**Hand-over after the visit to the regional plant-protection service**

The service equips village spray teams through open tenders. It wants a bare folding quadcopter frame for crop spraying, with a 10 litre tank and its wiring. District workshops add motors, battery, pump, controller and radar from stock, so the frame must take these as they are. Volume is 3,000 frames a year.

**Flight and landing**
- Take-off mass is 25 kg. The frame with its tank may weigh 7 kg.
- Peak thrust is 150 N at each rotor. Propellers are 760 mm across, with at least 200 mm between neighbouring tips.
- Landings reach 3 g, sometimes on one side first.
- Supply is 44.4 V, with about 65 A in hover.

**Stock parts to fit**
- Motor pods clamp a 40 mm round arm end. They have an XT60 power plug and a three-pin servo plug.
- Battery: 225 x 170 x 110 mm, 4.2 kg, AS150U plug.
- Controller: 80 x 50 x 30 mm.
- Radar bracket: six M4 screws in three rows about 24 mm apart, 68, 78 and 68 mm wide.
- Pump bracket: four M4 screws, 50 x 36 mm.
- Suction hose: 12 mm outside, 8 mm bore.

**In the field**
- One gloved person folds it without tools. Without pods it must fit a 700 mm cube. With pods on, the arms must stay folded on a rough track.
- Filling is from a bucket, through an opening of at least 100 mm.
- At 10 degrees nose down, no more than 0.2 litre may stay in the tank.
- The tank's plumbing must clear stubble by 150 mm.
- It meets pesticide, dust, strong sun and a daily hose-down.
- The tender asks that workshops can change an arm or a leg with hand tools.

**Our side**
We are a plastics moulder with a small machine shop. Our presses have no unscrewing drives, and we have no metal welder.

The designer's answer:

## What 25 kg and 150 N ask of the frame

Hover needs 25 x 9.81 / 4 = 61 N per rotor; the arms are sized for 150 N. Liquid, battery and an estimated 1.1 kg tank make 15.3 kg, so a 3 g landing puts 450 N on the tank's fixings.

Propellers of 760 mm with 200 mm between tips need rotor axes 960 mm apart, or 679 mm from the centre. I take 708 mm. Neighbours are then 1,001 mm apart and the tips 241 mm.

## Getting a 1.4 m rotor diagonal into a 700 mm cube

| Choice | Taken | Rejected, and why |
|---|---|---|
| Hinge position | 328 mm from centre | At 200 mm, a 526 mm outer arm folds back to y = -405: about 810 mm overall |
| Fold axis | Vertical | Horizontal: folded up, the tips stand about 950 mm high; folded down, the motors hang about 115 mm off the ground |
| Lock | Threaded collar on a cone | Side latch: clamps at one point, and its clearance becomes arm play |
| Tank | Between the legs, under the body | On top: filling and plumbing sit above the electronics |
| Legs | Splayed 20 degrees | Vertical from the same sockets, at x = 109 mm, they run through the 310 mm wide tank |

Each arm folds 136.8 degrees clockwise, and its end lands in a clip on the next arm. The folded frame is about 615 mm wide over the collars and 620 mm long to the plug at the tank's rear. It stands 608 mm high.

## Arms and the joint in them

The inner arm is 40 x 3 mm 6061-T6 tube, thick enough to tap for M3 screws. The outer arm is bought carbon tube, 40 x 37 x 390 mm, at 110 g. The same size in aluminium weighs 191 g.

- **Inner tube.** The weakest section is at the outer root screws, r = 144 mm. The moment is 150 x 0.564 = 85 N·m. With two 3 mm holes the section modulus is about 2,700 mm³, so the stress is 31 MPa, and about 94 MPa at the holes' edges, against a yield of 240 MPa.
- **Outer tube.** At the cross pin, 49 N·m on about 1,455 mm³ gives 34 MPa; what the drilled lay-up bears must come from the tube's maker.
- **Root socket.** It is 73.5 mm deep. About its middle the moment is 88 N·m, so peak pressure on the nylon is 6 x 88,000 / (40 x 73.5²) = 2.4 MPa.

The hinge halves carry half shells that close round the outer tube. The shell edges stay 0.5 mm apart, and the fixed shell's bed is 0.08 mm smaller than the tube, so the cone squeezes the tube and not shell against shell. If the fixed shell took all 56 N·m at the flange, its stress would be 56,000 / 2,810 = 20 MPa.

The thread is 51 x 6 mm. It lets go after about three turns, and the collar then slides clear. It has no catch, so all four collars must be tried by hand before flight. A collar that shakes loose could let its arm fold in the air, so each needs a spring catch that holds it wherever it tightens and lifts under a gloved thumb; its hold under vibration must be tested. That need is missed: where the catch sits beside the stowage clip, and how it keeps its grip as wear lets the collar go on by up to 1.7 mm more, has to be worked out.

## Tank, battery and balance

The tank hangs from four M6 bolts at solid 5 mm ledges, where both walls are pinched together outside the liquid. The centre of 10 litres lies 31 mm behind the frame's centre, because the filler stands behind the body. The battery sits further forward; with all 450 N taken at the liquid's centre, each rear bolt carries at most 450 x 97 / 132 / 2 = 165 N in a level landing. In hover the offset costs about 1.5 N more at each rear rotor and 1.5 N less at each front one.

Apart from the flat sump and a level stretch under the filler, the floor falls to the outlet by at least 13 degrees, which leaves 3 degrees of fall at 10 degrees nose down. The filler's clear bore is 112 mm.

The battery slides in from the front onto a plate in the tank's top. The bay is 196 mm wide, with rear corners cut by 19.2 mm. At 192 mm and 23.2 mm, and 2 mm shorter, a square-cornered pack would foul the corners by 0.8 mm, and the plate's screw heads would leave it only 0.2 mm of play. With the side screws 91 mm from the middle, their heads leave 91 - 3.8 - 85 = 2.2 mm on each side, and there is as much behind; pushed right into a corner, the pack still clears the bay by 1.7 mm. This costs the tank about 0.04 litre. Between the battery stop and the grommet under the body there are about 125 mm for the 110 mm pack.

## Legs that land on one side

The load's offset puts about 240 N on each rear leg in a level 3 g landing, and 480 N if one skid takes it all. At the upper clamp, 350 mm up the leg, the lever is 350 x sin 20° = 120 mm. The drilled 20 x 1.5 mm tube has a section modulus of 298 mm³, so it sees 96 MPa level and 193 MPa on one skid, against a yield of 240 MPa. At the edges of the screw holes the stress is about three times as high and passes yield even in a level landing, so the leg's life has to be worked out. A 1 mm wall would reach 266 MPa and yield.

Moulded fittings with clamps and screws join the tubes, since we cannot weld them.

## Pieces, materials and processes

Moulds pay at 3,000 frames, more so for pieces used four times.

| Pieces | Material | Process and what it asks |
|---|---|---|
| Body | PA6-GF30 | Injection moulded: 3 mm wall, drafted 1.5 mm ribs; arm sockets milled to fit |
| Hinge halves | PA6-GF30 | Moulded, tube sockets milled |
| Lock collars | PA6-GF30 | Moulded plain; thread and O-ring groove turned |
| Stowage clips | PA6 | Moulded; unfilled, because the finger bends |
| Leg fittings, rungs, tank brackets, battery stop | PA6-GF30 | Moulded |
| Socket holder and lid | PA6-GF30 V0 | Moulded; flame-retardant beside the main joints |
| Canopy; board cover | ASA; PC-ABS V0 | Moulded |
| Inner arms, legs, skids | 6061-T6 | Sawn, drilled, anodised |
| Tank | HDPE | Blow moulded; inserts sit in blind pockets |
| Filler neck, outlet spigot, plug | HDPE | Moulded, spin-welded to the tank |
| Filler cap, outlet cover, neck ring, filter | PP | Moulded; cap and cover threads turned |
| Battery plate | 5052-H32 | Laser-cut, anodised |
| Deck; power board | Phenolic laminate; FR4 | Routed; etched and coated |
| Pivot bushes | Brass | Turned |
| Seals, lead bungs, plug boots, feet | EPDM; FKM at cap and outlet | Pressed or die-cut |

Bought parts include the carbon tubes, plugs and sockets, terminals, filter mesh, vent valve, O-rings, inserts and screws.

## Power and throttle through a folding arm

The battery socket sits on the front right leg, as seen from ahead, and pulling its plug isolates the aircraft. Two 8 AWG leads run to M6 terminals on the power board. A 12 AWG pair and a 3 mm screened signal cable run through each arm in one braid. Between the bung and the plug boot the lead is 440 mm long over a 394 mm distance, so 46 mm is free for folding.

The socket is rated 70 A, and 150 A at peak. Thrust follows current to the power 2/3, so 150 A gives (150 / 65)^(2/3) = 1.75 times hover thrust. The four rotors cannot all peak at once, and the workshop must set that limit in the controller. One rotor at 150 N draws about 60 A for seconds through a pod plug rated 30 A. That is twice the rating, and its mate comes with the pod: the buyer must be asked for a larger pair, or whether each rotor's peak may be capped.

## Assembly and repair

1. Fit inserts, power board, cover and leg sockets to the body.
2. Build each gear side, push it into its sockets and bolt it.
3. Lift in the tank, already fitted with its plate, cap and outlet, and bolt it from below.
4. Build the arms with their leads, push them to their stops and screw them in.
5. Connect the battery leads, then fit deck, gasket and canopy.

To change an arm, take off the canopy, free the four signal cables from the deck and lift it off, then unplug the arm's power lead and remove four M3 screws. To change a leg, undo the four tank bolts and lower the tank, then release that gear side at its two leg bolts and unscrew the leg from its tee and clamps; on the battery socket's side, free the socket first.

## Check against the brief

| Target | Verdict |
|---|---|
| Frame 7 kg | Estimated 6.1 kg; to be weighed |
| 150 N per rotor | Inner tube holds: 94 MPa at its holes, yield 240 MPa. Outer tube, at 34 MPa, lacks its maker's limit. Drilled tubes to be tested for fatigue, nylon joints for creep and fatigue |
| 200 mm between tips | Met: 241 mm |
| 3 g landing, one side first | Legs stay under yield at 193 MPa, except at their holes: life to be worked out; nylon fittings and the tank's ledges to be tested |
| 44.4 V, 65 A hover | Within the socket's 70 A at nominal voltage; the higher current from a drained pack has to be worked out. Pod plug open, at 60 A on a 30 A rating; its heating at peak to be tested |
| Stock parts fit | Met at nominal sizes: radar inserts 68, 78 and 68 mm wide, pump inserts 50 x 36 mm, about 35 mm of height for the controller, and 2.2 mm of play for a square-cornered pack. The strap slots end 4.5 mm inside the pack's edge, so straps must lie flat under it |
| 700 mm cube | Met: about 615 x 620 x 608 mm |
| Folding without tools | Met by layout; gloved use to be tested |
| Stays folded with pods on | Missed for pods that cover the tube's last 7 mm, which the clip needs; those arms need a strap in place of the clip, which the pod's clamp would strike; it must come fixed to the frame and be tested on a rough track. As the clip is also what the arm folds against, the strap needs a rest to pull the arm onto; its place depends on the pods' outline and has to be worked out |
| 10 litres | About 11.3 litres to the brim, estimated; to be tested |
| 100 mm filling opening | Met: 112 mm |
| 0.2 litre left at 10 degrees | About 0.05 litre estimated; to be tested |
| 150 mm under the plumbing | Missed with the hose on: the barb clears by 170 mm, but the hose leaves it straight down and cannot turn within the 20 mm left. The barb must leave the outlet cover sideways, which takes a side core in the mould; how it comes to point at the pump once tight has to be worked out |
| Pesticide, dust, sun, hose-down | Not shown: the tank's natural HDPE must be a UV-stabilised grade; seals and plastics to be tested |
| Arm and leg changed with hand tools | Met with hex keys, spanners, a cross-head screwdriver and side cutters |

One supply risk remains: the arm, leg and skid tubes must be precision-drawn or ground to within 0.1 mm, or their sockets will not fit.

The model that follows does not yet have the collar catches, the sideways barb or the arm straps. All three hold up its release.

design.py (build123d, millimetres) builds the pieces and their assembly, and ends with product, the parts list, where each made piece names the folder of its shop programs. Its other words: bodies: what moves as one, the first standing still; joins: how the copies of a body hold; joints: a tree, each at 0 in the pose drawn; after: joints that move first; holds_by: the pair that keeps a setting, or hand, or load; flexible: thin and springy; stops: copies that meet at the end of a range; followers: pushed along until they touch; order: each copy with the way it comes from, and how far; show: about six seconds of the product at work; comes_out: pulls right out; limbs: a latch, tab or flap that bends as part of its piece; carries: the load of its use; yearly: how many are made in a year; spec: the ratings, loads, sizes and flows of such a product; tools: tool points with their payload; harnesses: wires and cables with their ends, holds and runs, cut to length. Part 1 of 3:

FILE: design.py
"""Four-arm folding frame of a 10 litre spraying drone, as sold: without motors, battery, pump and controller."""
import functools
import math
from collections import namedtuple

from build123d import *


DRAFT = 1  # moulded walls
RIB_DRAFT = 0.6  # ribs and cores
SHUT_OFF = 4  # where steel shuts on steel
CORE_DRAFT = 0.52  # of a tube socket, before it is sized
FIT = 0.15  # play of a tube in its socket; the tubes are precision-drawn or ground, within 0.1
LEAD = 0.6  # lead-in chamfers
CORNER_R, RIB_R = 1.5, 1  # inside corners of mouldings: between walls of 3; at thinner walls, ribs and bosses
CLEAR = {3: 3.4, 4: 4.5, 5: 5.5, 6: 6.6}  # clearance holes
CLOSE_M3 = 3.2  # fine series, for the screws that clock an arm
INSERT_L = {3: 5, 4: 6}  # heat-set inserts, for holes 1 larger than their thread
NUT = {3: (5.5, 2.4, 4), 4: (7, 3.2, 5), 5: (8, 4.7, 6.2), 6: (10, 5.2, 7)}  # ISO 10511: across flats, hexagon, height
PILOT = 2.4  # for 2.9 tapping screws
Thread = namedtuple("Thread", "root crest pitch land play")  # coarse, right-handed, with flanks of 60 degrees
FOAM_T, FOAM_GAP = 3, 2  # closed-cell foam seals, free and squeezed

# Arms: r runs outward from the centre of the frame
ARM_Z = 522
ARM_ANGLES = (45, 135, 225, 315)
ARM_D = 40  # motor seat for pods that clamp a 40 mm tube
ROOT_R, MOUTH_R, FACE_R, HINGE_R, TIP_R = 85, 158.5, 160, 328, 726
ROTOR_R = 708
INNER_WALL, OUTER_WALL = 3, 1.5
ROOT_SCREWS = (102, 144)  # r, from above and from below
ROOT_SEAT = 25  # screw heads from the arm's axis
SEAL_R, SEAL_D, SEAL_L = 158.9, 50, 9
SEAL_LEAN = 1.3  # pushed home, the root seal lies along the body's face
SEAL_HOLLOW, SEAL_EDGE, SEAL_GRIP = 4, 0.6, 0.8  # the root seal's hollow behind its lip, the lip's blunt edge, its stretch on the tube
BAND_R, BAND_W, BAND_ARC, BAND_T = 239, 15, 110, 0.2

# Folding joint: x runs along the arm from the pivot
PIVOT_Y = -28
SLEEVE_D, SLEEVE_X = 45, -67
FOLD = 136.8  # the outer tube then lies in the next arm's clip
INNER_END, OUTER_START = -9, 8
CABLE_BORE, HINGE_BORE, EYE_BORE = 34, 33.6, 35  # in the body and the two halves; they hide the tubes' cut edges from the lead
SLEEVE_SCREWS, SLEEVE_SEAT = (-55, -25), 23
FLANGE_X, FLANGE_Y, FLANGE_Z, FLANGE_STEP = 5.5, 26.5, 26, 2
LUG_Z = 18
LUG = [(5.5, -16), (7.5, -21), (7.5, -33), (4.5, -36.5), (-16, -36.5), (-19, -33.5), (-19, -25), (-5.5, -3)]
LUG_POCKETS = [[(-16.5, -34), (-6.5, -34), (-8, -29.5), (-16.5, -29.5)], [(-16.5, -27.5), (-8, -27.5), (-6.5, -23.5), (-12.5, -19.5), (-16.5, -25.5)],
               [(-11.3, -17.7), (-5, -22), (-2, -20.5), (-5.5, -8.5)], [(0, -20), (3.3, -20.5), (3.3, -8.5), (-3.3, -8.5)]]
FLANGE_POCKETS = [(1, 11.2, 9), (16.8, 22.2, 7), (18.8, 22.2, -6)]  # z from, z to, y of the floor
KNUCKLE_GROOVES, WEB_POCKETS = [(1.2, 6.7), (9, 14.5)], [(1.2, 6.7), (9, 16.5)]  # z from, z to
KNUCKLE_R, KNUCKLE_Z = 7.5, 16.8
LOCK_THREAD = Thread(root=48, crest=51, pitch=6, land=1.6, play=0.2)
THREAD_X = (8, 28)
CONE_X, TONGUE_X, CONE_D = 32, 42, 46.2  # the collar wedges both halves together on this cone
SHELL_GAP = 0.5  # between the edges of the two shells, so that the cone closes the tongue on the tube
BED_GRIP = 0.08  # the tongue's bed is so much smaller than the tube
RING_X, RING_D = 66, 45  # the closed end of the outer tube's socket
PIN_X, PIN_D, PIN_HOLE = 54, 4, 4.1  # a cross pin through socket and tube, bonded with them and always under the collar
TAKE_UP = 1.7  # the collar can go on so far as its cone wears or creeps
O_RING_X, O_RING_CORD, O_RING_GROOVE = 70.6, 2, (43.3, 2.6)  # in the collar's lip; it drags on the tube all the way
COLLAR_X, COLLAR_D, COLLAR_NECK, FLUTES = (10, 73.5), 56, 50, 36
COLLAR_TURNS, COLLAR_RUNOUT = 6, THREAD_X[0] + 4 * LOCK_THREAD.pitch
CONE_START = COLLAR_RUNOUT + 2.5  # in the collar: the thread runs out before the cone, and leaves no burr on it
BUSH_D, BUSH_L, BUSH_BORE, BUSH_FLANGE = 8, FLANGE_Z - LUG_Z, 5.1, (11, 1)
BUSH_PRESS = 0.08
CLIP_W, CLIP_T, CLIP_TOP, CLIP_TIP, CLIP_SCREW_Z = 14, 4.5, 21, 69, 14
CLIP_Z, CLIP_BEND, FINGER_T, FINGER_RISE = -21.5, 5.2, (3.6, 2.6), 2.5  # top of the finger, its knee's inner radius; thickness at root and tip; rise at its tip
LIP_R, LIP_L, LIP_PASS, LIP_PRELOAD = 1.5, 7, 3, 0.7  # the passing tube presses the lip down so far, the stowed tube so far
WING_LAP, WING_H = 7, (20, 8)  # the clip's stop: the length of tube that lies on it; its height at root and tip

# Body: z from the arm axes
OUTLINE = [(57, -169), (141, -85), (126, -14), (141, 85), (57, 169)]  # right half, at the rim
KNEE = (88, 138)  # where the corner facets begin on the arm faces
CHINE = [(51, -168), (85, -140), (140, -85), (125, -14), (140, 85), (85, 140), (51, 168)]
BELLY = [(42, -167), (82, -142), (133, -91), (119, -14), (133, 91), (82, 142), (42, 167)]
RIM_Z, CHINE_Z, BELLY_Z = 26, -14, -31
NOSE_Z, NOSE_Y = 2, (-167, -135)  # the seam dips toward the nose
BODY_WALL, RIB_T = 3, 1.5
TUNNEL_R = ARM_D / 2 + BODY_WALL  # round an arm's socket
LOUVRES, LOUVRE_PITCH = 7, 10
WELL, RING = 83, 123  # apothems of the two rings of ribs
BOARD_W, BOARD_T, BOARD_Z, BOARD_HOLES = 96, 2, -23, 41
BOARD_EYE = 14  # way for the pump and radar wires
TERMINALS = [(37, -11), (37, 11)]  # plus, minus
TERMINAL_W, TERMINAL_H, TERMINAL_PIN, TERMINAL_HOLE, TERMINAL_GRID = 13, 10, 1.1, 1.7, 2.54
BARRIER_X, BARRIER_H = 27, 19  # a wall between the two poles
LUG_T, SPRING_WASHER = 2, (6.1, 9.9, 1.6)  # a ring lug and its DIN 7980 washer
VOLTS, ARM_AMPS, MAIN_AMPS = 44.4, 15.5, 65  # in loaded hover
OUTLET_R = 40  # arm outlets on the board
HATCH = 52  # half width of the recess for the board
COVER_W, COVER_H, COVER_SCREW = 140, 7, (63, 35)
GROMMET_HOLE, GROMMET_PANEL = 16, 1.5
WEEP_D, WEEP_Y = 2.5, 50  # drains in the cover
DECK, DECK_T, DECK_Z, DECK_POSTS = (110, 186), 1.5, 40, (34, 83)
LEAD_HOLES = [(105, -22), (105, -2)]
RELIEF_HOLE, RELIEF_FLATS, RELIEF_PANEL, RELIEF_CORD = 12, 10.8, 2.4, 6  # a strain relief bushing
LEAD_OUTSIDE, LEAD_INSIDE = (97, 117), 150  # free lengths of the battery leads
ARM_LEAD = (115, 135, 396, 44)  # free lengths from the board to the first fork, the bung, the second fork and the boot
SIGNAL_LEAD = (130, 95, 45)  # from the controller's plug to its tie, on to the first fork; from the second fork to the boot
FORK_X = (-205, 282)  # where the signal cable joins the power pair in its braid, and where it leaves it
WIRE_D, SIGNAL_D = 4.6, 3  # a power wire and the signal cable
SIGNAL_TIE, SIGNAL_PARK = (47, 42), (12, 84)  # on the deck: the tie in a slot, and the waiting plug
BUNG_X, BUNG_L, BUNG_GRIP, BUNG_BORE = -75, 12, 0.4, 2 * WIRE_D  # rubber plugs in the tubes, which grip the lead
POD_PLUG_X, BOOT_X = 348, (-26, 7)  # the boot's ends, from the back of the plug
BOOT_NECK, BOOT_GRIP = 6, 0.45  # its length on the lead, its stretch on each side of the plug
XT60, XT60_PITCH = (16, 15.5, 8.2), 7.2  # plug for a motor pod
SERVO_PLUG, SERVO_SOCKET, SERVO_PITCH = (14, 7.8, 2.6), (18, 10.6, 4), 2.54  # JR servo plug of a pod's throttle lead, and its socket
SIGNAL_Z, SIGNAL_GRIP = 9, 0.25  # that socket above the tube's axis; the boot's stretch on each side of it and of its cable
SOLDER_L = 1  # a lead is stiff so far behind its cup

# Canopy: y, crown z, ridge x, ridge z, z at the side
CANOPY_ROWS = [(-180, 33, 111, 32, 24), (-125, 59, 105, 55, 43), (-70, 76, 96, 73, 44), (-15, 84, 88, 82, 30),
               (35, 84, 79, 82, 30), (85, 77, 69, 74, 33), (132, 61, 62, 58, 28), (180, 35, 56, 34, 14)]
CANOPY_SIDE, CANOPY_WALL, CANOPY_DRAFT, CANOPY_EDGE = 150, 2, 1.5, 3
CANOPY_SCREWS = [(48.5, -147, 44), (126, -74, 48), (128, 77, 38), (48.5, 150, 45)]  # x, y, seat of the head
CANOPY_BOSS = 3
CANOPY_HOLE, CANOPY_WELL = 4, 6.8  # each M3 screw floats 0.5 every way, for the shrinkage of two large mouldings
GASKET_T, GASKET_GAP, GASKET_W, GASKET_LIP = 3.8, 3, 4.5, 2.5  # 35 Shore A

# Landing gear: s runs up the leg from the skid's axis
LEG_D, LEG_WALL = 20, 1.5
SKID_X, SKID_Z, SKID_L = 282, 15, 476
LEG_Y, SPLAY = 66, 20
LEG_S = (13, 499)
FITTING_D, FITTING_SEAT, SOCKET_SEAT = 25.5, 12.4, 14  # seats of the cross screws, from the tube's axis
TEE_L, TEE_H, TEE_SCREW_S, TEE_BEAD = 36, 33, 25, (27, 2.5)
RUNG_S = (132, 350)
CLAMP_L, CLAMP_SCREW, EAR_T, SLIT = 28, 18, 3.5, 2.5
RUNG_H, RUNG_X, RUNG_WALL, RUNG_WINDOWS = 18, (-9, 6), 2, 3
SOCKET_S, SOCKET_BOLT_S = 462, 474
SOCKET_SCREWS = [(x, y) for x in (88, 116) for y in (-20, 20)]  # x in the frame, y from the leg
SOCKET_T = 4
FOOT_D, FOOT_L, FOOT_END = 30, 60, 7
HOLDER_S, HOLDER_X, HOLDER_WALL, HOLDER_SCREW = 433, 25, 2.5, 19
INLET, INLET_PITCH, INLET_CUP = (15, 26, 28), 13, 4  # AS150U, the socket that 12-cell spray packs plug into
INLET_BACK, LID_H, LID_END = 6, 14, 3  # the lid is a back shell over the solder joints

# Tank, in the frame's coordinates: each facet by three points of its plane, right half
TANK_WALL, TANK_EDGE = 3, 7
TANK_TOP, SHOULDER_Z, BAY_Z, WAIST_Z, BELT_Z, BILGE_Z = 372, 358, 348, 308, 300, 229
SUMP_Z, SUMP_W, DRAIN_Y = 211, 54, -20  # the floor falls to the outlet by 13 degrees or more from all sides
TANK_FACETS = [
    [(0, 0, TANK_TOP), (100, 0, TANK_TOP), (0, 100, TANK_TOP)],  # rails
    [(0, -152, SHOULDER_Z), (117, -152, SHOULDER_Z), (0, -173, 268)],  # front
    [(117, -152, SHOULDER_Z), (140, -128, SHOULDER_Z), (128, -164, WAIST_Z)],  # front corner
    [(130, 0, TANK_TOP), (140, -128, SHOULDER_Z), (140, 128, SHOULDER_Z)],  # rail's bevel
    [(140, -128, SHOULDER_Z), (140, 128, SHOULDER_Z), (155, 0, WAIST_Z)],  # side
    [(140, 130, SHOULDER_Z), (110, 162, SHOULDER_Z), (155, 145, WAIST_Z)],  # rear corner
    [(0, 162, SHOULDER_Z), (110, 162, SHOULDER_Z), (0, 172, WAIST_Z)],  # rear
    [(155, -100, WAIST_Z), (155, 100, WAIST_Z), (154.5, 0, BELT_Z)],  # belt
    [(154.5, -100, BELT_Z), (154.5, 100, BELT_Z), (86, 0, BILGE_Z)],  # lower side
    [(128, -163, 312), (52, -173, 268), (105, -128, 250)],  # lower front corner
    [(56, -152, 250), (105, -128, 254), (70, -100, BILGE_Z)],  # bottom corner
    [(0, -173, 268), (52, -173, 268), (0, -124, BILGE_Z)],  # lower front
    [(0, 172, WAIST_Z), (100, 172, WAIST_Z), (0, 168, 250)],  # lower rear
    [(155, 145, WAIST_Z), (130, 172, WAIST_Z), (125, 168, 250)],  # lower rear corner
    [(0, 168, 250), (100, 168, 250), (0, DRAIN_Y + SUMP_W / 2, SUMP_Z)],  # rear floor
    [(0, -124, BILGE_Z), (80, -124, BILGE_Z), (0, DRAIN_Y - SUMP_W / 2, SUMP_Z)],  # front floor
    [(86, -100, BILGE_Z), (86, 100, BILGE_Z), (SUMP_W / 2, 0, SUMP_Z)],  # side floor
    [(0, 0, SUMP_Z), (80, 0, SUMP_Z), (0, 100, SUMP_Z)]]  # sump
BAY_X, BAY_END, RAIL_START = 98, 132, -105
APRON, APRON_Z = [(46, -182), (77, -109), (41, -109), (24, -130)], 343  # sunk in front of the plate, round a land for its tongue
NICHE_X, NICHE_W = 127, 24  # at each leg, from above and from below
LEDGE_T, LEDGE_HOLE = 5, 8  # both walls are pinched into one between the niches
LEDGE_Z = WAIST_Z + LEDGE_T / 2
BRACKET_X, BRACKET_D, BRACKET_H, BRACKET_NUT_Z = 139, 16, 35, 29.5  # the post of a bracket, from the ledge
BRACKET_SOLE = 3.5  # the post is cored from the side between its sole and the nut's seat
TANK_WASHER = (6.4, 18, 1.6)  # ISO 7093
PAD_Z, PAD_W, PAD_DEPTH = (329, 262), (76, 104), 8
PAD_HOLES = [(34, 321), (39, 298), (34, 274)]  # x, z
PUMP_X, PUMP_Y = 25, (-110, -75)  # four inserts in the front floor take the buyer's pump
NECK_Y, LOBE_R, LOBE_Z = 235, 71, (262, 356)
NECK_D, NECK_TOP, NECK_THREAD = 124, 393, Thread(root=119.4, crest=123, pitch=6, land=1.2, play=0.6)
DRAIN_BORE, DRAIN_L, DRAIN_THREAD = 25, 16, Thread(root=40, crest=42.4, pitch=4, land=0.8, play=0.2)
NECK_START, DRAIN_START, TANK_TURNS = 5.5, 4, 2  # the threads begin so far from the lips
BLOW_D, BLOW_END = 22, 313  # stub of the blow pin behind the lobe
CAP_D, CAP_H, CAP_WALL = 132, 27, 3
HUB_D, HUB_H, VENT_X = 38, 4, 8
CAP_SEAL, OUTLET_SEAL = (123, 110), (42, 30)  # outside, bore
SEAL_PLAY = 0.2  # the grooves that keep them are so much wider, and so far off the seats
FILTER_D, FILTER_FLATS, FILTER_T, FILTER_H, MESH_T = 35, 32, 1.5, 20, 0.3
GATE_FLAT = 0.6  # the filter's gate lies on a flat so far inside its flange's rim
OUTLET_H, BARB_L = 15.5, 23.5
NECK_RING_H, NECK_SCREW = 14, 69
STOP_H = 4
FLAT_SEAL_T, FLAT_SEAL_GAP = 2, 1.7  # 55 Shore A
CAP_RUNOUT = FOAM_GAP + NECK_START - NECK_THREAD.pitch / 4  # a quarter turn to spare
OUTLET_RUNOUT = FLAT_SEAL_GAP + DRAIN_START - DRAIN_THREAD.pitch / 4
PLATE_X, PLATE_Y, PLATE_T = 94, (-106, 128), 2
STOP_Y, NOTCH_W = -112, 5.2
PLATE_SCREWS = [(0, 125), *((x, y) for x in (-91, 91) for y in (-33, 33))]  # in notches outside the seat of a 225 x 170 pack
VENT_SLOTS, VENT_SLOT_X, VENT_SLOT_Y, VENT_SLOT_PITCH = 9, 37, -68, 20
STRAP_SLOTS, STRAP_PITCH = [(69, 32), (79, 40)], 66  # x, length
CHANNEL_X, CHANNEL_W, CHANNEL_DEPTH = (66, 82), 38, 3  # room for the straps under the plate


def tan(angle):
    return math.tan(math.radians(angle))


def both_sides(half):
    """A closed outline from its right half."""
    return [*half, *((-x, y) for x, y in reversed(half) if x)]


def oblong(x0, x1, y0, y1):
    return [(x0, y0), (x1, y0), (x1, y1), (x0, y1)]


def octagon(half_x, half_y, corner):
    return both_sides([(half_x - corner, -half_y), (half_x, corner - half_y), (half_x, half_y - corner), (half_x - corner, half_y)])


def inset(points, by):
    """The polygon with every side moved inward, counter-clockwise."""
    corners = [Vector(p) for p in points]
    if sum(a.cross(b).Z for a, b in zip(corners, corners[1:] + corners[:1])) < 0:
        corners.reverse()
    normals = [Vector(0, 0, 1).cross(b - a).normalized() for a, b in zip(corners, corners[1:] + corners[:1])]
    moved = [c + (m + n) * (by / (1 + m.dot(n))) for c, m, n in zip(corners, normals[-1:] + normals, normals)]
    return [(p.X, p.Y) for p in moved]


def prism(points, z0, z1, draft=0, plane=Plane.XY, radius=0):
    """A polygon at z0, drawn to z1 and narrowing by the draft."""
    with BuildPart() as part:
        for z in (z0, z1):
            with BuildSketch(plane.offset(z)) as section:
                Polygon(*inset(points, abs(z - z0) * tan(draft)), align=None)
                if radius:
                    fillet(section.vertices(), radius)
        loft(ruled=True)
    return part.part


def tapered(points, z0, z1, draft):
    """Like prism, with plane faces that take plain round fillets."""
    wide, narrow = (z0, z1) if draft > 0 else (z1, z0)
    with BuildPart() as part:
        with BuildSketch(Plane.XY.offset(wide)):
            Polygon(*inset(points, abs(wide - z0) * tan(draft)), align=None)
        extrude(amount=abs(z1 - z0), taper=abs(draft))
        if narrow < wide:
            mirror(about=Plane.XY.offset(wide), mode=Mode.REPLACE)
    return part.part


def turned(profile, plane=Plane.XY):
    """A profile of (radius, height), revolved about the plane's normal."""
    with BuildPart() as part:
        with BuildSketch(Plane.XZ):
            Polygon(*inset(profile, 0), align=None)
        revolve(axis=Axis.Z)
    return plane.location * part.part


def peg(d, z0, z1, draft=0, at=(0, 0), plane=Plane.XY):
    """A round boss or core pin of diameter d at z0, narrowing toward z1."""
    profile = [(0, z0), (d / 2, z0), (d / 2 - abs(z1 - z0) * tan(draft), z1), (0, z1)]
    return turned(profile, Plane(plane.location * Pos(*at)))


def bar(a, b, width):
    """The outline of a rib from a to b."""
    a, b = Vector(a), Vector(b)
    side = Vector(0, 0, 1).cross(b - a).normalized() * (width / 2)
    return [(p.X, p.Y) for p in (a - side, b - side, b + side, a + side)]


def coils(thread, start, turns, groove=False):
    """The ridge of a thread, which runs up from +x at the height start, or the groove that takes it."""
    play = thread.play if groove else 0
    foot, crest, land = thread.root / 2 - 0.3, thread.crest / 2 + play, thread.land / 2 + play / 2
    base = land + (crest - foot) * tan(30)
    with BuildPart() as coil:
        with BuildLine():
            Helix(thread.pitch, thread.pitch, foot)
        with BuildSketch(Plane.XZ):
            Polygon((foot, -base), (crest, -land), (crest, land), (foot, base), align=None)
        sweep(is_frenet=True)
    return [Pos(0, 0, start + k * thread.pitch) * coil.part for k in range(turns)]


def cut(*tools):
    add(list(tools), mode=Mode.SUBTRACT)


def rounded(pocket, radius, mouth):
    """The pocket with its corners rounded, but for those round its mouth, which lies at that z. Creases under 40 degrees stay."""
    normals = {}
    for face in pocket.faces():
        for edge in face.edges():
            normals.setdefault(edge, []).append(face.normal_at(edge @ 0.5))
    corners = [edge for edge, n in normals.items() if n[0].get_angle(n[-1]) > 40 and edge.length > 0.1 and abs((edge @ 0.5).Z - mouth) > 0.1
               and not pocket.is_inside(edge @ 0.5 + (n[0] - n[-1]).normalized() * 0.05)]
    return pocket.fillet(radius, corners).solid() if corners else pocket


def boss(d, floor, top, draft, at):
    """A round boss of diameter d at its top, with a rounded foot on the floor that it stands on."""
    r = d / 2 + (top - floor) * tan(draft)
    with BuildPart() as part:
        with BuildSketch(Plane.XZ) as section:
            Polygon((0, floor - 0.2), (r + 2 * RIB_R, floor - 0.2), (r, floor), (d / 2, top), (0, top), align=None)
            fillet(section.vertices().sort_by_distance((r, floor))[0], RIB_R)
        revolve(axis=Axis.Z)
    return Pos(*at) * part.part


ALONG_X = Plane.YZ  # sketch in (y, z), height along +x
ALONG_Y = Plane.ZX  # sketch in (z, x), height along +y


def above_seam(lift=0):
    """All that lies above the seam between body and canopy."""
    line = [(-250, NOSE_Z), (NOSE_Y[0], NOSE_Z), (NOSE_Y[1], RIM_Z), (250, RIM_Z), (250, 200), (-250, 200)]
    return prism(inset(line, lift), -250, 250, plane=ALONG_X)


CANOPY_SEATS = [(side * x, y, z) for x, y, z in CANOPY_SCREWS for side in (1, -1)]


@functools.cache
def canopy_form(wall=0):
    """The canopy as a solid: a crown between two ridges, hollow flanks and a faceted skirt. With a wall, the room inside."""
    with BuildPart() as dome:
        for y, crown, ridge_x, ridge_z, side_z in CANOPY_ROWS:
            swell = max(1 - (y / 160) ** 2, 0)  # the valleys beside the crown fade toward nose and tail
            top = [(ridge_x - wall / 3, ridge_z), (0.84 * ridge_x, ridge_z + 0.5 + 2 * swell), (0.56 * ridge_x, crown - 1 - 6 * swell), (0.28 * ridge_x, crown - 1.5 * swell)]
            top = [(x, z - 1.08 * wall) for x, z in both_sides([*top, (0, crown + swell)])]
            flank = [top[0], ((ridge_x + CANOPY_SIDE) / 2, (ridge_z + side_z) / 2 - 4 * swell - 0.5 - 1.25 * wall), (CANOPY_SIDE, side_z - 1.1 * wall)]
            with BuildSketch(Plane.XZ.offset(-y)):
                with BuildLine():
                    Spline(*top)
                    Spline(*flank)
                    Spline(*((-x, z) for x, z in flank))
                    Polyline(flank[-1], (CANOPY_SIDE, -20), (-CANOPY_SIDE, -20), (-CANOPY_SIDE, flank[-1][1]))
                make_face()
        loft()
        foot = -5 - wall
        add(prism(inset(both_sides(OUTLINE), wall - (RIM_Z - foot) * tan(CANOPY_DRAFT)), foot, 100, CANOPY_DRAFT), mode=Mode.INTERSECT)
        fillet(dome.edges().filter_by(lambda edge: edge.center().Z > 0), CANOPY_EDGE - wall)
    return dome.part


def make_canopy():
    with BuildPart() as room:
        add(canopy_form(CANOPY_WALL))
        cut(*(peg(CANOPY_WELL + 2.8, z - CANOPY_BOSS, z + 12, -DRAFT, (x, y)) for x, y, z in CANOPY_SEATS))
        fillet(room.edges(Select.NEW), CANOPY_WALL / 4)
    with BuildPart() as canopy:
        add(canopy_form())
        add(above_seam(GASKET_GAP), mode=Mode.INTERSECT)
        cut(room.part)
        for x, y, z in CANOPY_SEATS:
            cut(peg(CANOPY_WELL, z, z + 15, -DRAFT, (x, y)), peg(CANOPY_HOLE, z - CANOPY_BOSS - 1, z + 1, at=(x, y)))
    return canopy.part


def make_canopy_gasket():
    """Lies on the body's rim; one lip stands inside the canopy, the other is seated between the body's wall and its ribs."""
    rim, low, high = both_sides(OUTLINE), NOSE_Z - 5, RIM_Z + 8
    with BuildPart() as gasket:
        for edge, foot, top in ((0.3, 0, GASKET_T), (CANOPY_WALL + 0.4, 0, GASKET_T + GASKET_LIP), (BODY_WALL + 0.2, -GASKET_LIP, GASKET_T)):
            add((prism(inset(rim, edge), low, high) & above_seam(foot)) - above_seam(top))
        cut(prism(inset(rim, GASKET_W), low - 1, high + 1))
    return gasket.part


QUARTERS = [(1, 1), (-1, 1), (-1, -1), (1, -1)]
DECK_SEATS = [(a * DECK_POSTS[0], b * DECK_POSTS[1]) for a, b in QUARTERS]
BOARD_SEATS = [(a * BOARD_HOLES, b * BOARD_HOLES) for a, b in QUARTERS]
COVER_SEATS = [(a * x, b * y) for a, b in QUARTERS for x, y in (COVER_SCREW, COVER_SCREW[::-1])]
HATCH_OUTLINE = octagon(HATCH, HATCH, 3)
HATCH_SEAL = inset(HATCH_OUTLINE, -2.3)  # middle line of the gasket and of the cover's ridge
LEG_SEATS = [(a * x, b * (LEG_Y + y)) for a, b in QUARTERS for x, y in SOCKET_SCREWS]
TALL_SEATS = LEG_SEATS[3::4]  # their bosses run up the wall of an arm's socket
POSTS = [*((x, y, z - CANOPY_BOSS) for x, y, z in CANOPY_SEATS), *((x, y, DECK_Z) for x, y in DECK_SEATS)]


def body_form(wall=0):
    """The body as a solid; with a wall, the room inside it."""
    rim = [OUTLINE[0], (KNEE[0], -KNEE[1]), *OUTLINE[1:-1], KNEE, OUTLINE[-1]]
    levels = [(BELLY, BELLY_Z + wall, 0), (CHINE, CHINE_Z, 0), *((rim, z, (RIM_Z - z) * tan(DRAFT)) for z in (NOSE_Z - 1, RIM_Z + 1 + wall))]
    with BuildPart() as form:
        for half, z, lean in levels:
            with BuildSketch(Plane.XY.offset(z)):
                add(Face(Wire.make_polygon(inset(both_sides(half), wall + lean))), clean=False)
        loft(ruled=True)
    return form.part


def tube_bore(d, mouth, floor, plane, outside=2, draft=0):
    """A socket for a tube, with its lead-in."""
    way, r = math.copysign(1, floor - mouth), (d + FIT) / 2
    lip = r + abs(floor - mouth) * tan(draft)
    return turned([(0, mouth - outside * way), (lip + LEAD, mouth - outside * way), (lip + LEAD, mouth), (lip, mouth + way * LEAD), (r, floor), (0, floor)], plane)


def body_pockets():
    """The rooms between the body's wall, ribs, posts and arm sockets."""
    floor, mouth, a, (b, post_y, _) = BELLY_Z + 1, RIM_Z + 1 + BODY_WALL, DECK_POSTS[0], CANOPY_SCREWS[-1]
    top, knee = mouth + 1, (post_y - CANOPY_SCREWS[0][1]) / 2
    lines = [((WELL, -a - 1), (WELL, a + 1)), ((-a, WELL), (a, WELL)), ((-b, RING), (b, RING)), ((b, RING), (143, 20)), ((a, WELL), (a, RING)),
             ((b, RING), (b, knee)), ((b, knee), (b + 16, knee + 16)), ((WELL, a + 1), (150, a - 12)), ((0, WELL), (0, 172))]
    ribs = {tuple(sorted((u * x, v * y) for x, y in line)) for line in lines for u, v in QUARTERS}
    shoulder = Vector(TUNNEL_R, 0).rotate(Axis.Z, DRAFT)
    foot = shoulder.X + (shoulder.Y - floor) * tan(DRAFT)
    with BuildPart() as tunnel:  # round an arm's socket
        with BuildSketch(ALONG_X.offset(ROOT_R - 1)):
            with BuildLine():
                ThreePointArc(shoulder, (0, TUNNEL_R), (-shoulder.X, shoulder.Y))
                Polyline((-shoulder.X, shoulder.Y), (-foot, floor), (foot, floor), shoulder)
            make_face()
        extrude(amount=FACE_R + 5 - ROOT_R)
        add(tapered(oblong(ROOT_R - BODY_WALL, ROOT_R, -a - 1, a + 1), top, floor, -RIB_DRAFT))
    with BuildPart() as room:
        add(body_form(BODY_WALL))
        cut(*(Rot(Z=angle) * tunnel.part for angle in ARM_ANGLES),
            *(tapered(bar(*line, RIB_T), top, floor, -RIB_DRAFT) for line in sorted(ribs)),
            *(Pos(x, y) * Rot(Z=90 if (y > 0) == (abs(y) < RING) else -90) * peg(9, top, floor, -RIB_DRAFT) for x, y, _ in POSTS if abs(x) < WELL),
            tapered(octagon(HATCH + BODY_WALL, HATCH + BODY_WALL, 5), floor, BOARD_Z + BODY_WALL, DRAFT))
    braces = [*(Pos(x, y) * Rot(Z=180) * peg(9.5, top, floor, -RIB_DRAFT) for x, y, _ in POSTS if x > WELL),  # side posts
              *(tapered(bar((127, v * 76), (87, v * 116), RIB_T), top, floor, -RIB_DRAFT) for v in (-1, 1)),  # their ribs over the arms' sockets
              *(peg(10, floor, BELLY_Z + 22, RIB_DRAFT, (x, y)) for x, y in TALL_SEATS if x > 0)]
    right = [rounded(pocket, CORNER_R, mouth) for pocket in room.solids() if pocket.center().X > -1]
    right = [rounded(pocket.cut(*braces).solid(), RIB_R, mouth) for pocket in right]
    return [*right, *(pocket.mirror(Plane.YZ) for pocket in right if pocket.center().X > 1)]


def belly_cells():
    """Cored from below, under the arms' sockets."""
    mouth = BELLY_Z - 1
    with BuildPart() as cells:
        add(tapered(oblong(ROOT_R + 2, FACE_R - 5, -ARM_D / 2 - 0.8, ARM_D / 2 + 0.8), 0, mouth, -DRAFT))
        cut(peg(2 * TUNNEL_R - 0.6, 0, FACE_R, plane=ALONG_X),
            *(tapered(bar(*line, RIB_T), mouth - 1, 0, -RIB_DRAFT) for line in [((0, 0), (FACE_R, 0)), *(((r, -30), (r, 30)) for r in ROOT_SCREWS)]),
            *(peg(10.5, mouth - 1, 0, -DRAFT, (r, 0)) for r in ROOT_SCREWS))
    first = (Rot(Z=ARM_ANGLES[0]) * cells.part).cut(*(peg(9, mouth - 1, 0, -RIB_DRAFT, seat) for seat in LEG_SEATS))
    cells = [rounded(cell, CORNER_R / 2, mouth) for cell in first.solids()]
    for plane in (Plane.YZ, Plane.XZ):
        cells += [cell.mirror(plane) for cell in cells]
    return cells


def make_body():
    floor, top, shelf = BELLY_Z + BODY_WALL, RIM_Z - 1, BOARD_Z + BODY_WALL
    with BuildPart() as spine:  # on an arm's socket
        add(tapered(bar((ROOT_R - 1, 0), (FACE_R - BODY_WALL, 0), RIB_T), top, TUNNEL_R - 1, -RIB_DRAFT))
        add([peg(9, ROOT_SEAT, TUNNEL_R - 1, -DRAFT, (r, 0)) for r in ROOT_SCREWS])
    with BuildPart() as gasket_seat:  # notches in the ribs
        add(body_form(BODY_WALL) & above_seam(-GASKET_LIP - 0.2))
        cut(prism(inset(both_sides(OUTLINE), GASKET_W + 0.1), NOSE_Z - 5, RIM_Z + 8))
    with BuildPart() as socket:
        add([tube_bore(ARM_D, MOUTH_R, ROOT_R, ALONG_X), peg(CABLE_BORE, ROOT_R + 1, ROOT_R - 5, DRAFT, plane=ALONG_X)])
        for r in ROOT_SCREWS:
            add([peg(CLOSE_M3, BELLY_Z, RIM_Z + 1, at=(r, 0)), peg(6.8, -ROOT_SEAT, BELLY_Z - 1, -DRAFT, (r, 0))])
    with BuildPart() as lead_hole:
        add([peg(RELIEF_HOLE, -1, BODY_WALL), peg(RELIEF_HOLE + 4, RELIEF_PANEL, BODY_WALL + CORNER_R, -20)])
        Box(2 * RELIEF_HOLE, RELIEF_FLATS, 10, mode=Mode.INTERSECT)
    louvres = [(k - (LOUVRES - 1) / 2) * LOUVRE_PITCH for k in range(LOUVRES)]
    with BuildPart() as body:
        add(body_form())
        cut(above_seam(), gasket_seat.part, prism(inset(both_sides(OUTLINE), GASKET_W - 0.5), top, RIM_Z + 1))
        cut(*body_pockets())
        add([*(Rot(Z=angle) * spine.part for angle in ARM_ANGLES),
             *(peg(8.2, z, BELLY_Z + 1, -RIB_DRAFT, (x, y)) for x, y, z in POSTS),
             *(boss(6.5, shelf, BOARD_Z + 11, DRAFT, seat) for seat in BOARD_SEATS),
             *(boss(6.5, floor, BELLY_Z + 11, DRAFT, seat) for seat in COVER_SEATS),
             *(boss(9.8, floor, BELLY_Z + 10, RIB_DRAFT, seat) for seat in LEG_SEATS[::2])])
        cut(*belly_cells(),
            *(Rot(Z=angle) * socket.part for angle in ARM_ANGLES),
            rounded(tapered(HATCH_OUTLINE, BELLY_Z - 1, BOARD_Z, DRAFT).solid(), CORNER_R, BELLY_Z - 1),  # hatch for the power board
            prism(octagon(HATCH - 5, HATCH - 5, 24), BOARD_Z - 1, 0, -DRAFT),
            *(Pos(*hole, BELLY_Z) * lead_hole.part for hole in LEAD_HOLES),
            *(peg(4, z + 1, z - INSERT_L[3] - 2.5, at=(x, y)) for x, y, z in POSTS),
            *(peg(6.4, BELLY_Z - 1, z - 10, RIB_DRAFT, (x, y)) for x, y, z in POSTS),
            *(peg(5, BELLY_Z - 1, BELLY_Z + INSERT_L[4] + 1.5, at=seat) for seat in LEG_SEATS),
            *(peg(4.6, BELLY_Z, BELLY_Z + 19.5, RIB_DRAFT, seat) for seat in TALL_SEATS),
            *(peg(PILOT, BOARD_Z - 1, BOARD_Z + 9, at=seat) for seat in BOARD_SEATS),
            *(peg(PILOT, BELLY_Z - 1, BELLY_Z + 9, at=seat) for seat in COVER_SEATS),
            *(prism(oblong(x - 2, x + 2, BELLY[0][1] - 10, BELLY[0][1] + 0.7), NOSE_Z - 9, BELLY_Z - 1, -DRAFT) for x in louvres))
        barrier = prism(bar((BARRIER_X, 0), (WELL, 0), RIB_T), BOARD_Z + BARRIER_H, floor, -RIB_DRAFT)
        add(barrier - prism(octagon(HATCH + 1, HATCH + 1, 3), BELLY_Z, BOARD_Z))
    return body.part


def make_board_cover():
    """Closes the hatch under the power board; a ridge inside the screws presses into the gasket."""
    outline, wall = octagon(COVER_W / 2, COVER_W / 2, 22), 2
    with BuildPart() as room:
        add(prism(inset(outline, wall), 0, wall - COVER_H, DRAFT, radius=4))
        cut(prism(inset(HATCH_SEAL, -1), -FOAM_GAP, 1 - COVER_H, -DRAFT, radius=4) - prism(inset(HATCH_SEAL, 1), 0, -COVER_H, DRAFT, radius=2))
        cut(*(peg(11, 0, 1 - COVER_H, -DRAFT, seat) for seat in COVER_SEATS))
    with BuildPart() as cover:
        add(prism(outline, 0, -COVER_H, DRAFT, radius=6))
        fillet(cover.edges().group_by(Axis.Z)[0], RIB_R + wall)
        cut(rounded(room.solid(), RIB_R, 0))
        cut(*(peg(7, -wall, -COVER_H - 1, -DRAFT, seat) for seat in COVER_SEATS))
        cut(*(peg(3.2, 1, -wall - 1, at=seat) for seat in COVER_SEATS), peg(GROMMET_HOLE, 0, -COVER_H - 1))
        cut(peg(GROMMET_HOLE + 8, GROMMET_PANEL - COVER_H, 0, -20), *(peg(WEEP_D, -FOAM_T, -COVER_H - 1, at=(0, y)) for y in (-WEEP_Y, WEEP_Y)))
    return cover.part


HATCH_GASKET = (inset(HATCH_SEAL, -2), inset(HATCH_SEAL, 2))


def make_hatch_gasket():
    with BuildPart() as gasket:
        with BuildSketch() as ring:
            Polygon(*HATCH_GASKET[0], align=None)
            Polygon(*HATCH_GASKET[1], align=None, mode=Mode.SUBTRACT)
            fillet(ring.vertices(), FOAM_T)
        extrude(amount=FOAM_T)
    return gasket.part


DECK_SLOTS = [((side * 44, y), 30, 10, 90) for side in (1, -1) for y in (-38, 0, 38)] + [((0, side * 62), 44, 12, 0) for side in (1, -1)]  # middle, length, width, angle


def make_deck():
    """Takes the buyer's flight controller; its leads pass the slots."""
    with BuildPart() as deck:
        with BuildSketch() as plan:
            Polygon(*octagon(DECK[0] / 2, DECK[1] / 2, 14), align=None)
            fillet(plan.vertices(), 6)
            for middle, length, width, angle in DECK_SLOTS:
                with Locations(middle):
                    SlotOverall(length, width, rotation=angle, mode=Mode.SUBTRACT)
            with Locations(*DECK_SEATS):
                Circle(CLEAR[3] / 2, mode=Mode.SUBTRACT)
        extrude(amount=DECK_T)
    return deck.part


TERMINAL_PINS = [(i * TERMINAL_GRID, j * TERMINAL_GRID) for i in range(-2, 3) for j in range(-2, 3) if 2 in (abs(i), abs(j))]


def make_power_board():
    with BuildPart() as board:
        with BuildSketch():
            Polygon(*octagon(BOARD_W / 2, BOARD_W / 2, 3), align=None)
            Circle(BOARD_EYE / 2, mode=Mode.SUBTRACT)
            with Locations(*BOARD_SEATS):
                Circle(3.2 / 2, mode=Mode.SUBTRACT)
            with Locations(*TERMINALS), Locations(*TERMINAL_PINS):
                Circle(TERMINAL_HOLE / 2, mode=Mode.SUBTRACT)
        extrude(amount=BOARD_T)
    return board.part


def make_terminal():
    """Takes the lug of a battery lead; its sixteen soldered pins share the current and the screw's torque."""
    with BuildPart() as post:
        with BuildSketch():
            Rectangle(TERMINAL_W, TERMINAL_W)
            Circle(3, mode=Mode.SUBTRACT)
        extrude(amount=TERMINAL_H)
        with BuildSketch():
            with Locations(*TERMINAL_PINS):
                Rectangle(TERMINAL_PIN, TERMINAL_PIN)
        extrude(amount=-BOARD_T - 1.5)
    return post.part


SLEEVE_SEATS = [Plane(Pos(x, 0, 0) * Rot(X=angle) * Pos(0, 0, SLEEVE_SEAT)) for x in SLEEVE_SCREWS for angle in (0, 90, 180, 270)]
ROOT_SEATS = [Plane(Pos(r - HINGE_R, 0, 0) * Rot(X=angle) * Pos(0, 0, ROOT_SEAT)) for r in ROOT_SCREWS for angle in (0, 180)]
CLIP_SEATS = [Plane((0, FLANGE_Y + CLIP_T, z), z_dir=(0, 1, 0)) for z in (CLIP_SCREW_Z, -CLIP_SCREW_Z)]
PIVOT = (0, PIVOT_Y)
STOWED = Pos(-PIVOT_Y - HINGE_R, HINGE_R) * Rot(Z=90 - FOLD) * Pos(TIP_R - HINGE_R, -PIVOT_Y)  # the end of a folded tube, seen from the hinge that takes it


def tube(d, wall, start, end, plane):
    with BuildPart() as length:
        with BuildSketch(plane.offset(start)):
            Circle(d / 2)
            Circle(d / 2 - wall, mode=Mode.SUBTRACT)
        extrude(amount=end - start)
    return length.part


def both_ways(points, half, draft=RIB_DRAFT, plane=Plane.XY, radius=0):
    """A block drafted to both sides of its parting."""
    return prism(points, 0, half, draft, plane, radius) + prism(points, 0, -half, draft, plane, radius)


def make_inner_tube():
    with BuildPart() as arm:
        add(tube(ARM_D, INNER_WALL, ROOT_R - HINGE_R, INNER_END, ALONG_X))
        cut(*(peg(3, 0, -12, plane=seat) for seat in SLEEVE_SEATS + ROOT_SEATS))  # tapped M3
    return arm.part


def make_outer_tube():
    with BuildPart() as arm:
        add(tube(ARM_D, OUTER_WALL, OUTER_START, TIP_R - HINGE_R, ALONG_X))
        cut(peg(PIN_HOLE, -ARM_D, ARM_D, at=(PIN_X, 0)))
    return arm.part


def make_tube_pin():
    """ISO 2338."""
    with BuildPart() as pin:
        add(peg(PIN_D, 0, RING_D))
        chamfer(pin.edges().filter_by(GeomType.CIRCLE), 0.4)
    return pin.part


def bung_profile(bore):
    """The rim of a rubber plug for that bore, and the web that carries it."""
    r, middle = bore / 2, BUNG_L / 2
    half = [(0, middle - 2), (r - 3.4, middle - 2), (r - 3.2, 0), (r - 0.8, 0), (r + BUNG_GRIP, middle - 2)]
    return [*half, *((x, BUNG_L - z) for x, z in reversed(half))]


def make_lead_bung():
    """Shuts the inner tube against spray, and holds the lead, bedded in sealant, next to the hinge."""
    with BuildPart() as bung:
        add(turned(bung_profile(ARM_D - 2 * INNER_WALL)))
        add([peg(BUNG_BORE + 6, BUNG_L / 2, end, 2) for end in (0, BUNG_L)])
        cut(peg(BUNG_BORE, -1, BUNG_L + 1))
    return bung.part


XT60_SECTION = [(x, y) for y, x in both_sides([(XT60[2] / 2, -XT60[1] / 2), (XT60[2] / 2, XT60[1] / 2 - 2.5), (XT60[2] / 2 - 2.5, XT60[1] / 2)])]


def boot_core(beyond=0):
    """The inside of a plug boot: rooms for the wires' ends, and the pockets that are stretched over the plug and the signal socket."""
    (tail, mouth), (_, width, height) = BOOT_X, XT60
    pocket_w, pocket_h = (size - 2 * SIGNAL_GRIP for size in SERVO_SOCKET[1:])
    with BuildPart() as core:
        with BuildSketch():
            RectangleRounded(width - 2, height - 2 * BOOT_GRIP, 3)
            with Locations((0, SIGNAL_Z)):
                RectangleRounded(pocket_w - 2, pocket_h, 1)
        extrude(amount=tail + BOOT_NECK)
        with BuildSketch():
            Polygon(*inset(XT60_SECTION, BOOT_GRIP), align=None)
            with Locations((0, SIGNAL_Z)):
                Rectangle(pocket_w, pocket_h)
        extrude(amount=mouth + beyond)
    return core.part


def make_plug_boot():
    """Holds the pod's plug on the tube's axis and the signal socket above it, covers their joints and grips each lead behind them."""
    (tail, mouth), (_, width, height) = BOOT_X, SERVO_SOCKET
    with BuildPart() as boot:
        add(turned(bung_profile(ARM_D - 2 * OUTER_WALL), Plane.XY.offset(mouth - BUNG_L)))
        add(turned([(0, tail), (6.5, tail), (9, tail + 5), (10.5, mouth - BUNG_L / 2), (10.3, mouth), (0, mouth)]))
        with BuildSketch(Plane.XY.offset(tail)), Locations((0, SIGNAL_Z - 1.5)):
            RectangleRounded(width + 3, height + 6, 3)
        extrude(amount=mouth - tail)
        with BuildSketch(Plane.XY.offset(tail)):
            SlotOverall(2 * WIRE_D, WIRE_D)
            with Locations((0, SIGNAL_Z)):
                Circle(SIGNAL_D / 2 - SIGNAL_GRIP)
        extrude(amount=BOOT_NECK, mode=Mode.SUBTRACT)
        cut(boot_core())
    return boot.part


def make_root_seal():
    """Its flared lip presses on the body's face, more lightly than its hub grips the tube."""
    r, bore = SEAL_D / 2, ARM_D / 2 - SEAL_GRIP
    lip = [(r - 2.6, SEAL_HOLLOW), (r - 2.6, 1.7), (r - 1.2, 0), (r - 0.5, SEAL_EDGE), (r - 1.6, 2)]
    with BuildPart() as seal:
        add(turned([(bore + LEAD, SEAL_HOLLOW), *lip, (r - 1.7, SEAL_L - 1), (r - 2.7, SEAL_L), (bore, SEAL_L), (bore, SEAL_HOLLOW + LEAD)]))
    return seal.part


def make_arm_band():
    with BuildPart() as band:
        with BuildSketch(Plane.XY.rotated((90 - BAND_ARC / 2, 0, 0))):
            Polygon(*oblong(0, BAND_W, ARM_D / 2, ARM_D / 2 + BAND_T), align=None)
        revolve(axis=Axis.X, revolution_arc=BAND_ARC)
    return band.part


def threaded_shell(side, start):
    """Half of the threaded, coned nose that the collar screws onto, on the +y or -y side of the arm."""
    root, pitch, (first, last) = LOCK_THREAD.root / 2, LOCK_THREAD.pitch, THREAD_X
    away = 90 + 90 * side  # each coil begins on the side that is cut away
    place = ALONG_X.location * Rot(Z=away)
    with BuildPart() as shell:
        add(turned([(0, start), (root, start), (root, CONE_X), (CONE_D / 2, TONGUE_X), (0, TONGUE_X)], Plane(place)))
        window = prism(oblong(first, last, 0, side * 30), -30, 30)
        for coil in coils(LOCK_THREAD, first - pitch + pitch * away / 360, 5):
            if ridge := (place * coil) & window:
                add(ridge)
        split(bisect_by=Plane((0, 0, 0), z_dir=(0, side, 0)))
    return shell.part


def between_lugs(x0, x1):
    """The room between the hinge's lugs, which widens toward its open side."""
    return prism(oblong(0.1 - LUG_Z, LUG_Z - 0.1, x0, x1), -5, -100, -RIB_DRAFT, ALONG_Y)

def bush_seats(half):
    """The pivot's bore, with a seat for a bush and a recess for its flange at each end."""
    r, (flange, t), floor = BUSH_D / 2, BUSH_FLANGE, half - BUSH_L - 0.5
    profile = [(0, 0), (r - 0.8, 0), (r - 0.5, floor), (r, floor), (r, half - t), (flange / 2 + 0.15, half - t), (flange / 2 + 0.15, half + 0.5), (0, half + 0.5)]
    return [turned(profile, Plane(Pos(*PIVOT) * Rot(X=angle))) for angle in (0, 180)]


def tongue_core():
    """The outer tube's bed in the fixed half, without play; between the lugs it runs on toward the flange."""
    bed = peg(ARM_D - BED_GRIP, FLANGE_X + 0.5, TONGUE_X + 1, plane=ALONG_X)
    return bed - [prism(oblong(0, OUTER_START - 0.3, -30, 30), way * (LUG_Z - 0.5), way * 30) for way in (1, -1)]


def make_fixed_half():
    r, back = SLEEVE_D / 2, min(x for x, y in LUG)
    heel = [tuple((Pos(*PIVOT) * Rot(Z=-FOLD) * Pos(x, -KNUCKLE_R - 0.6)).position)[:2] for x in (-2, 30)]  # stays clear of the folded knuckle
    with BuildPart() as fork:
        add([prism([*heel, (20, -50), (20, -6), (-0.7, -6), (-1, -19.5)], -30, 30), peg(2 * KNUCKLE_R + 0.8, -30, 30, at=PIVOT)])
        add(between_lugs(-40, 40), mode=Mode.INTERSECT)
    with BuildPart() as pockets:
        for way in (1, -1):
            add([prism(pocket, way * (FLANGE_Z + 1), way * (LUG_Z + 2.5), DRAFT) for pocket in LUG_POCKETS])
            add([prism(oblong(way * low, way * high, -3, 3), FLANGE_Y + 1, deep, RIB_DRAFT, ALONG_Y) for low, high, deep in FLANGE_POCKETS])
            add([prism(oblong(way * low, way * high, back + 2.5, -3.2), -40, -6, RIB_DRAFT, ALONG_Y) for low, high in WEB_POCKETS])
        cut(turned([(0, -30), (r + 0.2, -30), (r + 0.2, -7.5), (HINGE_BORE / 2 + 1.8, -6), (HINGE_BORE / 2 + 1.8, 10), (0, 10)], ALONG_X))
    with BuildPart() as steps:  # the flange is lower toward the clip
        with BuildSketch(ALONG_X) as step:
            Polygon((2, FLANGE_Z + 1), (13, FLANGE_Z - FLANGE_STEP), (FLANGE_Y + 1, FLANGE_Z - FLANGE_STEP), (FLANGE_Y + 1, FLANGE_Z + 1), align=None)
            fillet(step.vertices().sort_by(Axis.X)[1], 20)
            mirror(about=Plane.XZ)
        extrude(amount=FLANGE_X, both=True)
    with BuildPart() as half:
        add(turned([(0, SLEEVE_X), (r + 0.5, SLEEVE_X), (r + 0.5, SLEEVE_X + 2), (r, SLEEVE_X + 3), (r, 0), (0, 0)], ALONG_X))
        add(both_ways([(FLANGE_X, FLANGE_Y), *LUG, (-FLANGE_X, FLANGE_Y)], FLANGE_Z) - steps.part)  # flange and lugs
        add(both_ways(oblong(back, 0, PIVOT_Y, -8), LUG_Z))  # web
        add(threaded_shell(1, 0))
        add([*(peg(7.5, 0, -3, -5, plane=seat) for seat in SLEEVE_SEATS), *(peg(13, way * (r + 1.5), 0, -5, (sum(SLEEVE_SCREWS) / 2, 0)) for way in (1, -1))])
        cut(fork.part, pockets.part)
        cut(tube_bore(ARM_D, SLEEVE_X, INNER_END, ALONG_X), peg(HINGE_BORE, INNER_END - 1, OUTER_START, DRAFT, plane=ALONG_X), tongue_core())
        cut(*(peg(CLOSE_M3, 1, -6, plane=seat) for seat in SLEEVE_SEATS), *(peg(PILOT + 0.1, 0, -CLIP_T - 13, RIB_DRAFT, plane=seat) for seat in CLIP_SEATS))
        cut(*bush_seats(FLANGE_Z))
    return half.part


def lead_eye(reach=10):
    """The flared way for the lead through the moving half."""
    r = EYE_BORE / 2
    return turned([(0, OUTER_START), (r, OUTER_START), (r + 0.3, 4), (r + 1, 1.5), (r + 2, 0), (r + 2.5, -reach), (0, -reach)], ALONG_X)


def tongue_room():
    """Where the fixed half's shell lies against the outer tube."""
    return prism(oblong(0, TONGUE_X + 0.5, -SHELL_GAP, 30), -30, 30)


def make_moving_half():
    """The outer tube is bonded and pinned in it, and stops in the fixed half's tongue."""
    start, out, boss = THREAD_X[0], PIVOT_Y - KNUCKLE_R, BUSH_D / 2 + 2
    with BuildPart() as grooves:
        add([prism(oblong(out - 1, 0, way * low, way * high), -KNUCKLE_R - 1, start - 3, RIB_DRAFT, ALONG_X) for low, high in KNUCKLE_GROOVES for way in (1, -1)])
        cut(peg(2 * boss, -20, 20, at=PIVOT), prism(oblong(PIVOT_Y - boss, PIVOT_Y + boss, -20, 20), 0, start, -RIB_DRAFT, ALONG_X))
    with BuildPart() as half:
        add([peg(2 * KNUCKLE_R, 0, way * KNUCKLE_Z, RIB_DRAFT, PIVOT) for way in (1, -1)])
        add(both_ways([(0, out), (start - 1, out), (start - 0.8, -27), (start + 0.3, -25), (start + 0.3, -11), (0, -11)], KNUCKLE_Z))
        cut(grooves.part)
        add(threaded_shell(-1, FLANGE_X + 0.1))
        add(peg(RING_D, TONGUE_X - 1, RING_X, plane=ALONG_X))
        cut(tongue_room())
        cut(tube_bore(ARM_D, RING_X, OUTER_START, ALONG_X), lead_eye(), peg(PIN_HOLE, -RING_D, RING_D, at=(PIN_X, 0)), *bush_seats(KNUCKLE_Z))
    return half.part


def make_lock_collar(threaded=True):
    """Built along z, with the same stations as the joint has along x."""
    (start, end), r, neck, bore = COLLAR_X, COLLAR_D / 2, COLLAR_NECK / 2, LOCK_THREAD.root / 2 + 0.15
    slope = (LOCK_THREAD.root - CONE_D) / 2 / (TONGUE_X - CONE_X)
    outside = [(r - 0.5, start), (r, start + 0.5), (r - 0.4, end - 26), (neck, end - 12), (neck - 0.2, end - 1), (neck - 1, end)]
    inside = [(ARM_D / 2 + 0.3, end), (ARM_D / 2 + 0.4, RING_X + TAKE_UP), (RING_D / 2 + 0.2, RING_X + TAKE_UP), (CONE_D / 2 - TAKE_UP * slope, TONGUE_X + TAKE_UP),
              (CONE_D / 2 + (TONGUE_X - CONE_START) * slope, CONE_START), (bore - 0.05, CONE_START - 0.5), (bore + 0.2, start + LEAD), (bore + 0.2 + LEAD, start)]
    with BuildPart() as collar:
        add(turned(outside + inside, Plane(Rot(Z=95))))
        if threaded:  # the moulding machines have no unscrewing core: cut after moulding
            d, width = O_RING_GROOVE
            for groove in [*coils(LOCK_THREAD, COLLAR_RUNOUT - 5 * LOCK_THREAD.pitch, 5, groove=True), peg(d, O_RING_X - width / 2, O_RING_X + width / 2)]:
                cut(groove)
        flute = Pos(r + 0.55, 0, start) * Rot(Y=-RIB_DRAFT) * peg(2.6, 3, end - start - 13, -0.3)
        with PolarLocations(0, FLUTES):
            cut(flute)
    return collar.part


def make_pivot_bush():
    """Its seat is knurled."""
    bore, r, (flange, t), length = BUSH_BORE / 2, (BUSH_D + BUSH_PRESS) / 2, BUSH_FLANGE, BUSH_L - BUSH_FLANGE[1]
    with BuildPart() as bush:
        add(turned([(bore, -length), (r - 0.4, -length), (r, 1 - length), (r, 0), (flange / 2, 0), (flange / 2, t), (bore, t)]))
    return bush.part


LIP_Z = LIP_PASS - ARM_D / 2 - LIP_R  # the middle of the lip's rounded crest
LIP_OFFSET = math.sqrt((ARM_D / 2 + LIP_R) ** 2 - (LIP_Z - LIP_PRELOAD) ** 2)  # from the stowed tube's axis


def beside_tube(offset, y):
    """The point at that y on the line that runs so far beside the stowed tube's axis."""
    line = Plane(STOWED * Pos(0, offset))
    return line.origin.X + (y - line.origin.Y) * line.x_dir.X / line.x_dir.Y, y


def leaning(start, x):
    """The point at that x on the shut-off that runs through start."""
    return x, start[1] + (x - start[0]) * tan(SHUT_OFF)


LIP_CREST = [beside_tube(LIP_OFFSET, y) for y in (CLIP_TIP - 1 - LIP_L, CLIP_TIP - 1)]
WING_TIP = beside_tube(-ARM_D / 2, (STOWED * Pos(-WING_LAP, -ARM_D / 2)).position.Y)
WING_BACK = beside_tube(1 - CLIP_T - ARM_D / 2, WING_TIP[1] - 3)
WING_SIDE = [(WING_H[1] / 2, WING_BACK[0] - 1), (WING_H[0] / 2, -FLANGE_X)]  # z, x


def make_stowage_clip():
    """The next arm's tube rides over the lip on the finger, which then presses it against the wing."""
    face, r = FLANGE_Y + CLIP_T, ARM_D / 2
    knee, start, end = CLIP_Z + CLIP_BEND, face + CLIP_BEND, CLIP_Z + FINGER_RISE
    middle, (root, tip) = (start + CLIP_TIP) / 2, FINGER_T
    with BuildPart() as lip:
        with BuildSketch(Plane(STOWED * Pos(0, LIP_OFFSET, LIP_Z) * ALONG_X.location)):
            with Locations((0, -2)):
                SlotCenterToCenter(4, 2 * LIP_R, rotation=90)
        extrude(amount=CLIP_W, both=True)
        add(prism([*(leaning(end, CLIP_W) for end in LIP_CREST), *(leaning(end, -CLIP_W) for end in LIP_CREST[::-1])], CLIP_Z - 0.5, 0), mode=Mode.INTERSECT)
    with BuildPart() as wing:
        plan = [(-FLANGE_X, face - 0.1), beside_tube(-r, face - 0.1), WING_TIP, WING_BACK, beside_tube(-r - CLIP_T, FLANGE_Y + 0.3), (-FLANGE_X, FLANGE_Y + 0.1)]
        add(prism(plan, -WING_H[0], WING_H[0]))
        add(prism(both_sides(WING_SIDE), 0, CLIP_TIP, plane=ALONG_Y), mode=Mode.INTERSECT)
    with BuildPart() as clip:
        with BuildSketch(ALONG_X):
            with BuildLine():
                Polyline((FLANGE_Y, knee), (FLANGE_Y, CLIP_TOP), (face, CLIP_TOP), (face, knee))
                RadiusArc((face, knee), (start, CLIP_Z), -CLIP_BEND - 0.2)
                ThreePointArc((start, CLIP_Z), (middle, CLIP_Z - 0.3), (CLIP_TIP, end))
                Line((CLIP_TIP, end), (CLIP_TIP, end - tip))
                ThreePointArc((CLIP_TIP, end - tip), (middle, CLIP_Z - 0.3 - (root + tip) / 2), (start, CLIP_Z - root))
                RadiusArc((start, CLIP_Z - root), (FLANGE_Y, knee), CLIP_BEND + CLIP_T + 0.6)
            make_face()
        extrude(amount=CLIP_W / 2, both=True, taper=RIB_DRAFT)
        add([lip.part, wing.part])
        cut(*(peg(3.2, 1, -CLIP_T - 1, plane=seat) for seat in CLIP_SEATS))
    return clip.part


LEG_TOP = (ARM_Z + BELLY_Z - SKID_Z) / math.cos(math.radians(SPLAY))  # s where a leg's axis meets the body
LEG_TOP_X = SKID_X - LEG_TOP * math.sin(math.radians(SPLAY))
SOCKET_AXIS = Plane(Rot(Y=-SPLAY) * Pos(0, 0, -LEG_TOP))  # the leg's frame, seen from its socket
LEDGE = Plane(Pos(0, 0, -RUNG_S[1]) * Rot(Y=SPLAY) * Pos(BRACKET_X - SKID_X, 0, LEDGE_Z - SKID_Z))  # the tank's ledge, seen from its bracket
EAR_FACE = SLIT / 2 + EAR_T


def clamp_ears(place, reach, height, parting):
    """Adds a slit with two ears for an M3 screw at that reach along the place's x. The ears are drafted from their parting."""
    slit = both_ways(oblong(0, reach + 10, -SLIT / 2, SLIT / 2), height, -RIB_DRAFT)
    if parting == "across":
        ears = both_ways(oblong(reach - 7, reach + 5.5, -EAR_FACE, EAR_FACE), height / 2)
    elif parting == "slit":
        ears = both_ways(oblong(-height / 2, height / 2, reach - 7.5, reach + 5.5), EAR_FACE, DRAFT, ALONG_Y, 1)
    else:
        ears = prism(oblong(-EAR_FACE, EAR_FACE, -height / 2, height / 2), reach - 7, reach + 5.5, RIB_DRAFT, ALONG_X, 1)
        slit = prism(oblong(-SLIT / 2, SLIT / 2, -height, height), 0, reach + 10, -RIB_DRAFT, ALONG_X)
    add(place * ears)
    cut(place * slit, place * peg(CLEAR[3], -6, 6, at=(0, reach), plane=ALONG_Y))


def leg_sleeve(length):
    r, bore = FITTING_D / 2, (LEG_D + FIT) / 2
    lip = bore + length / 2 * tan(RIB_DRAFT)
    half = [(r, 0), (r - 0.2, length / 2 - 0.5), (r - 0.7, length / 2), (lip + LEAD, length / 2), (lip, length / 2 - LEAD), (bore, 0)]
    return turned([*half, *((x, -z) for x, z in reversed(half[1:-1]))])
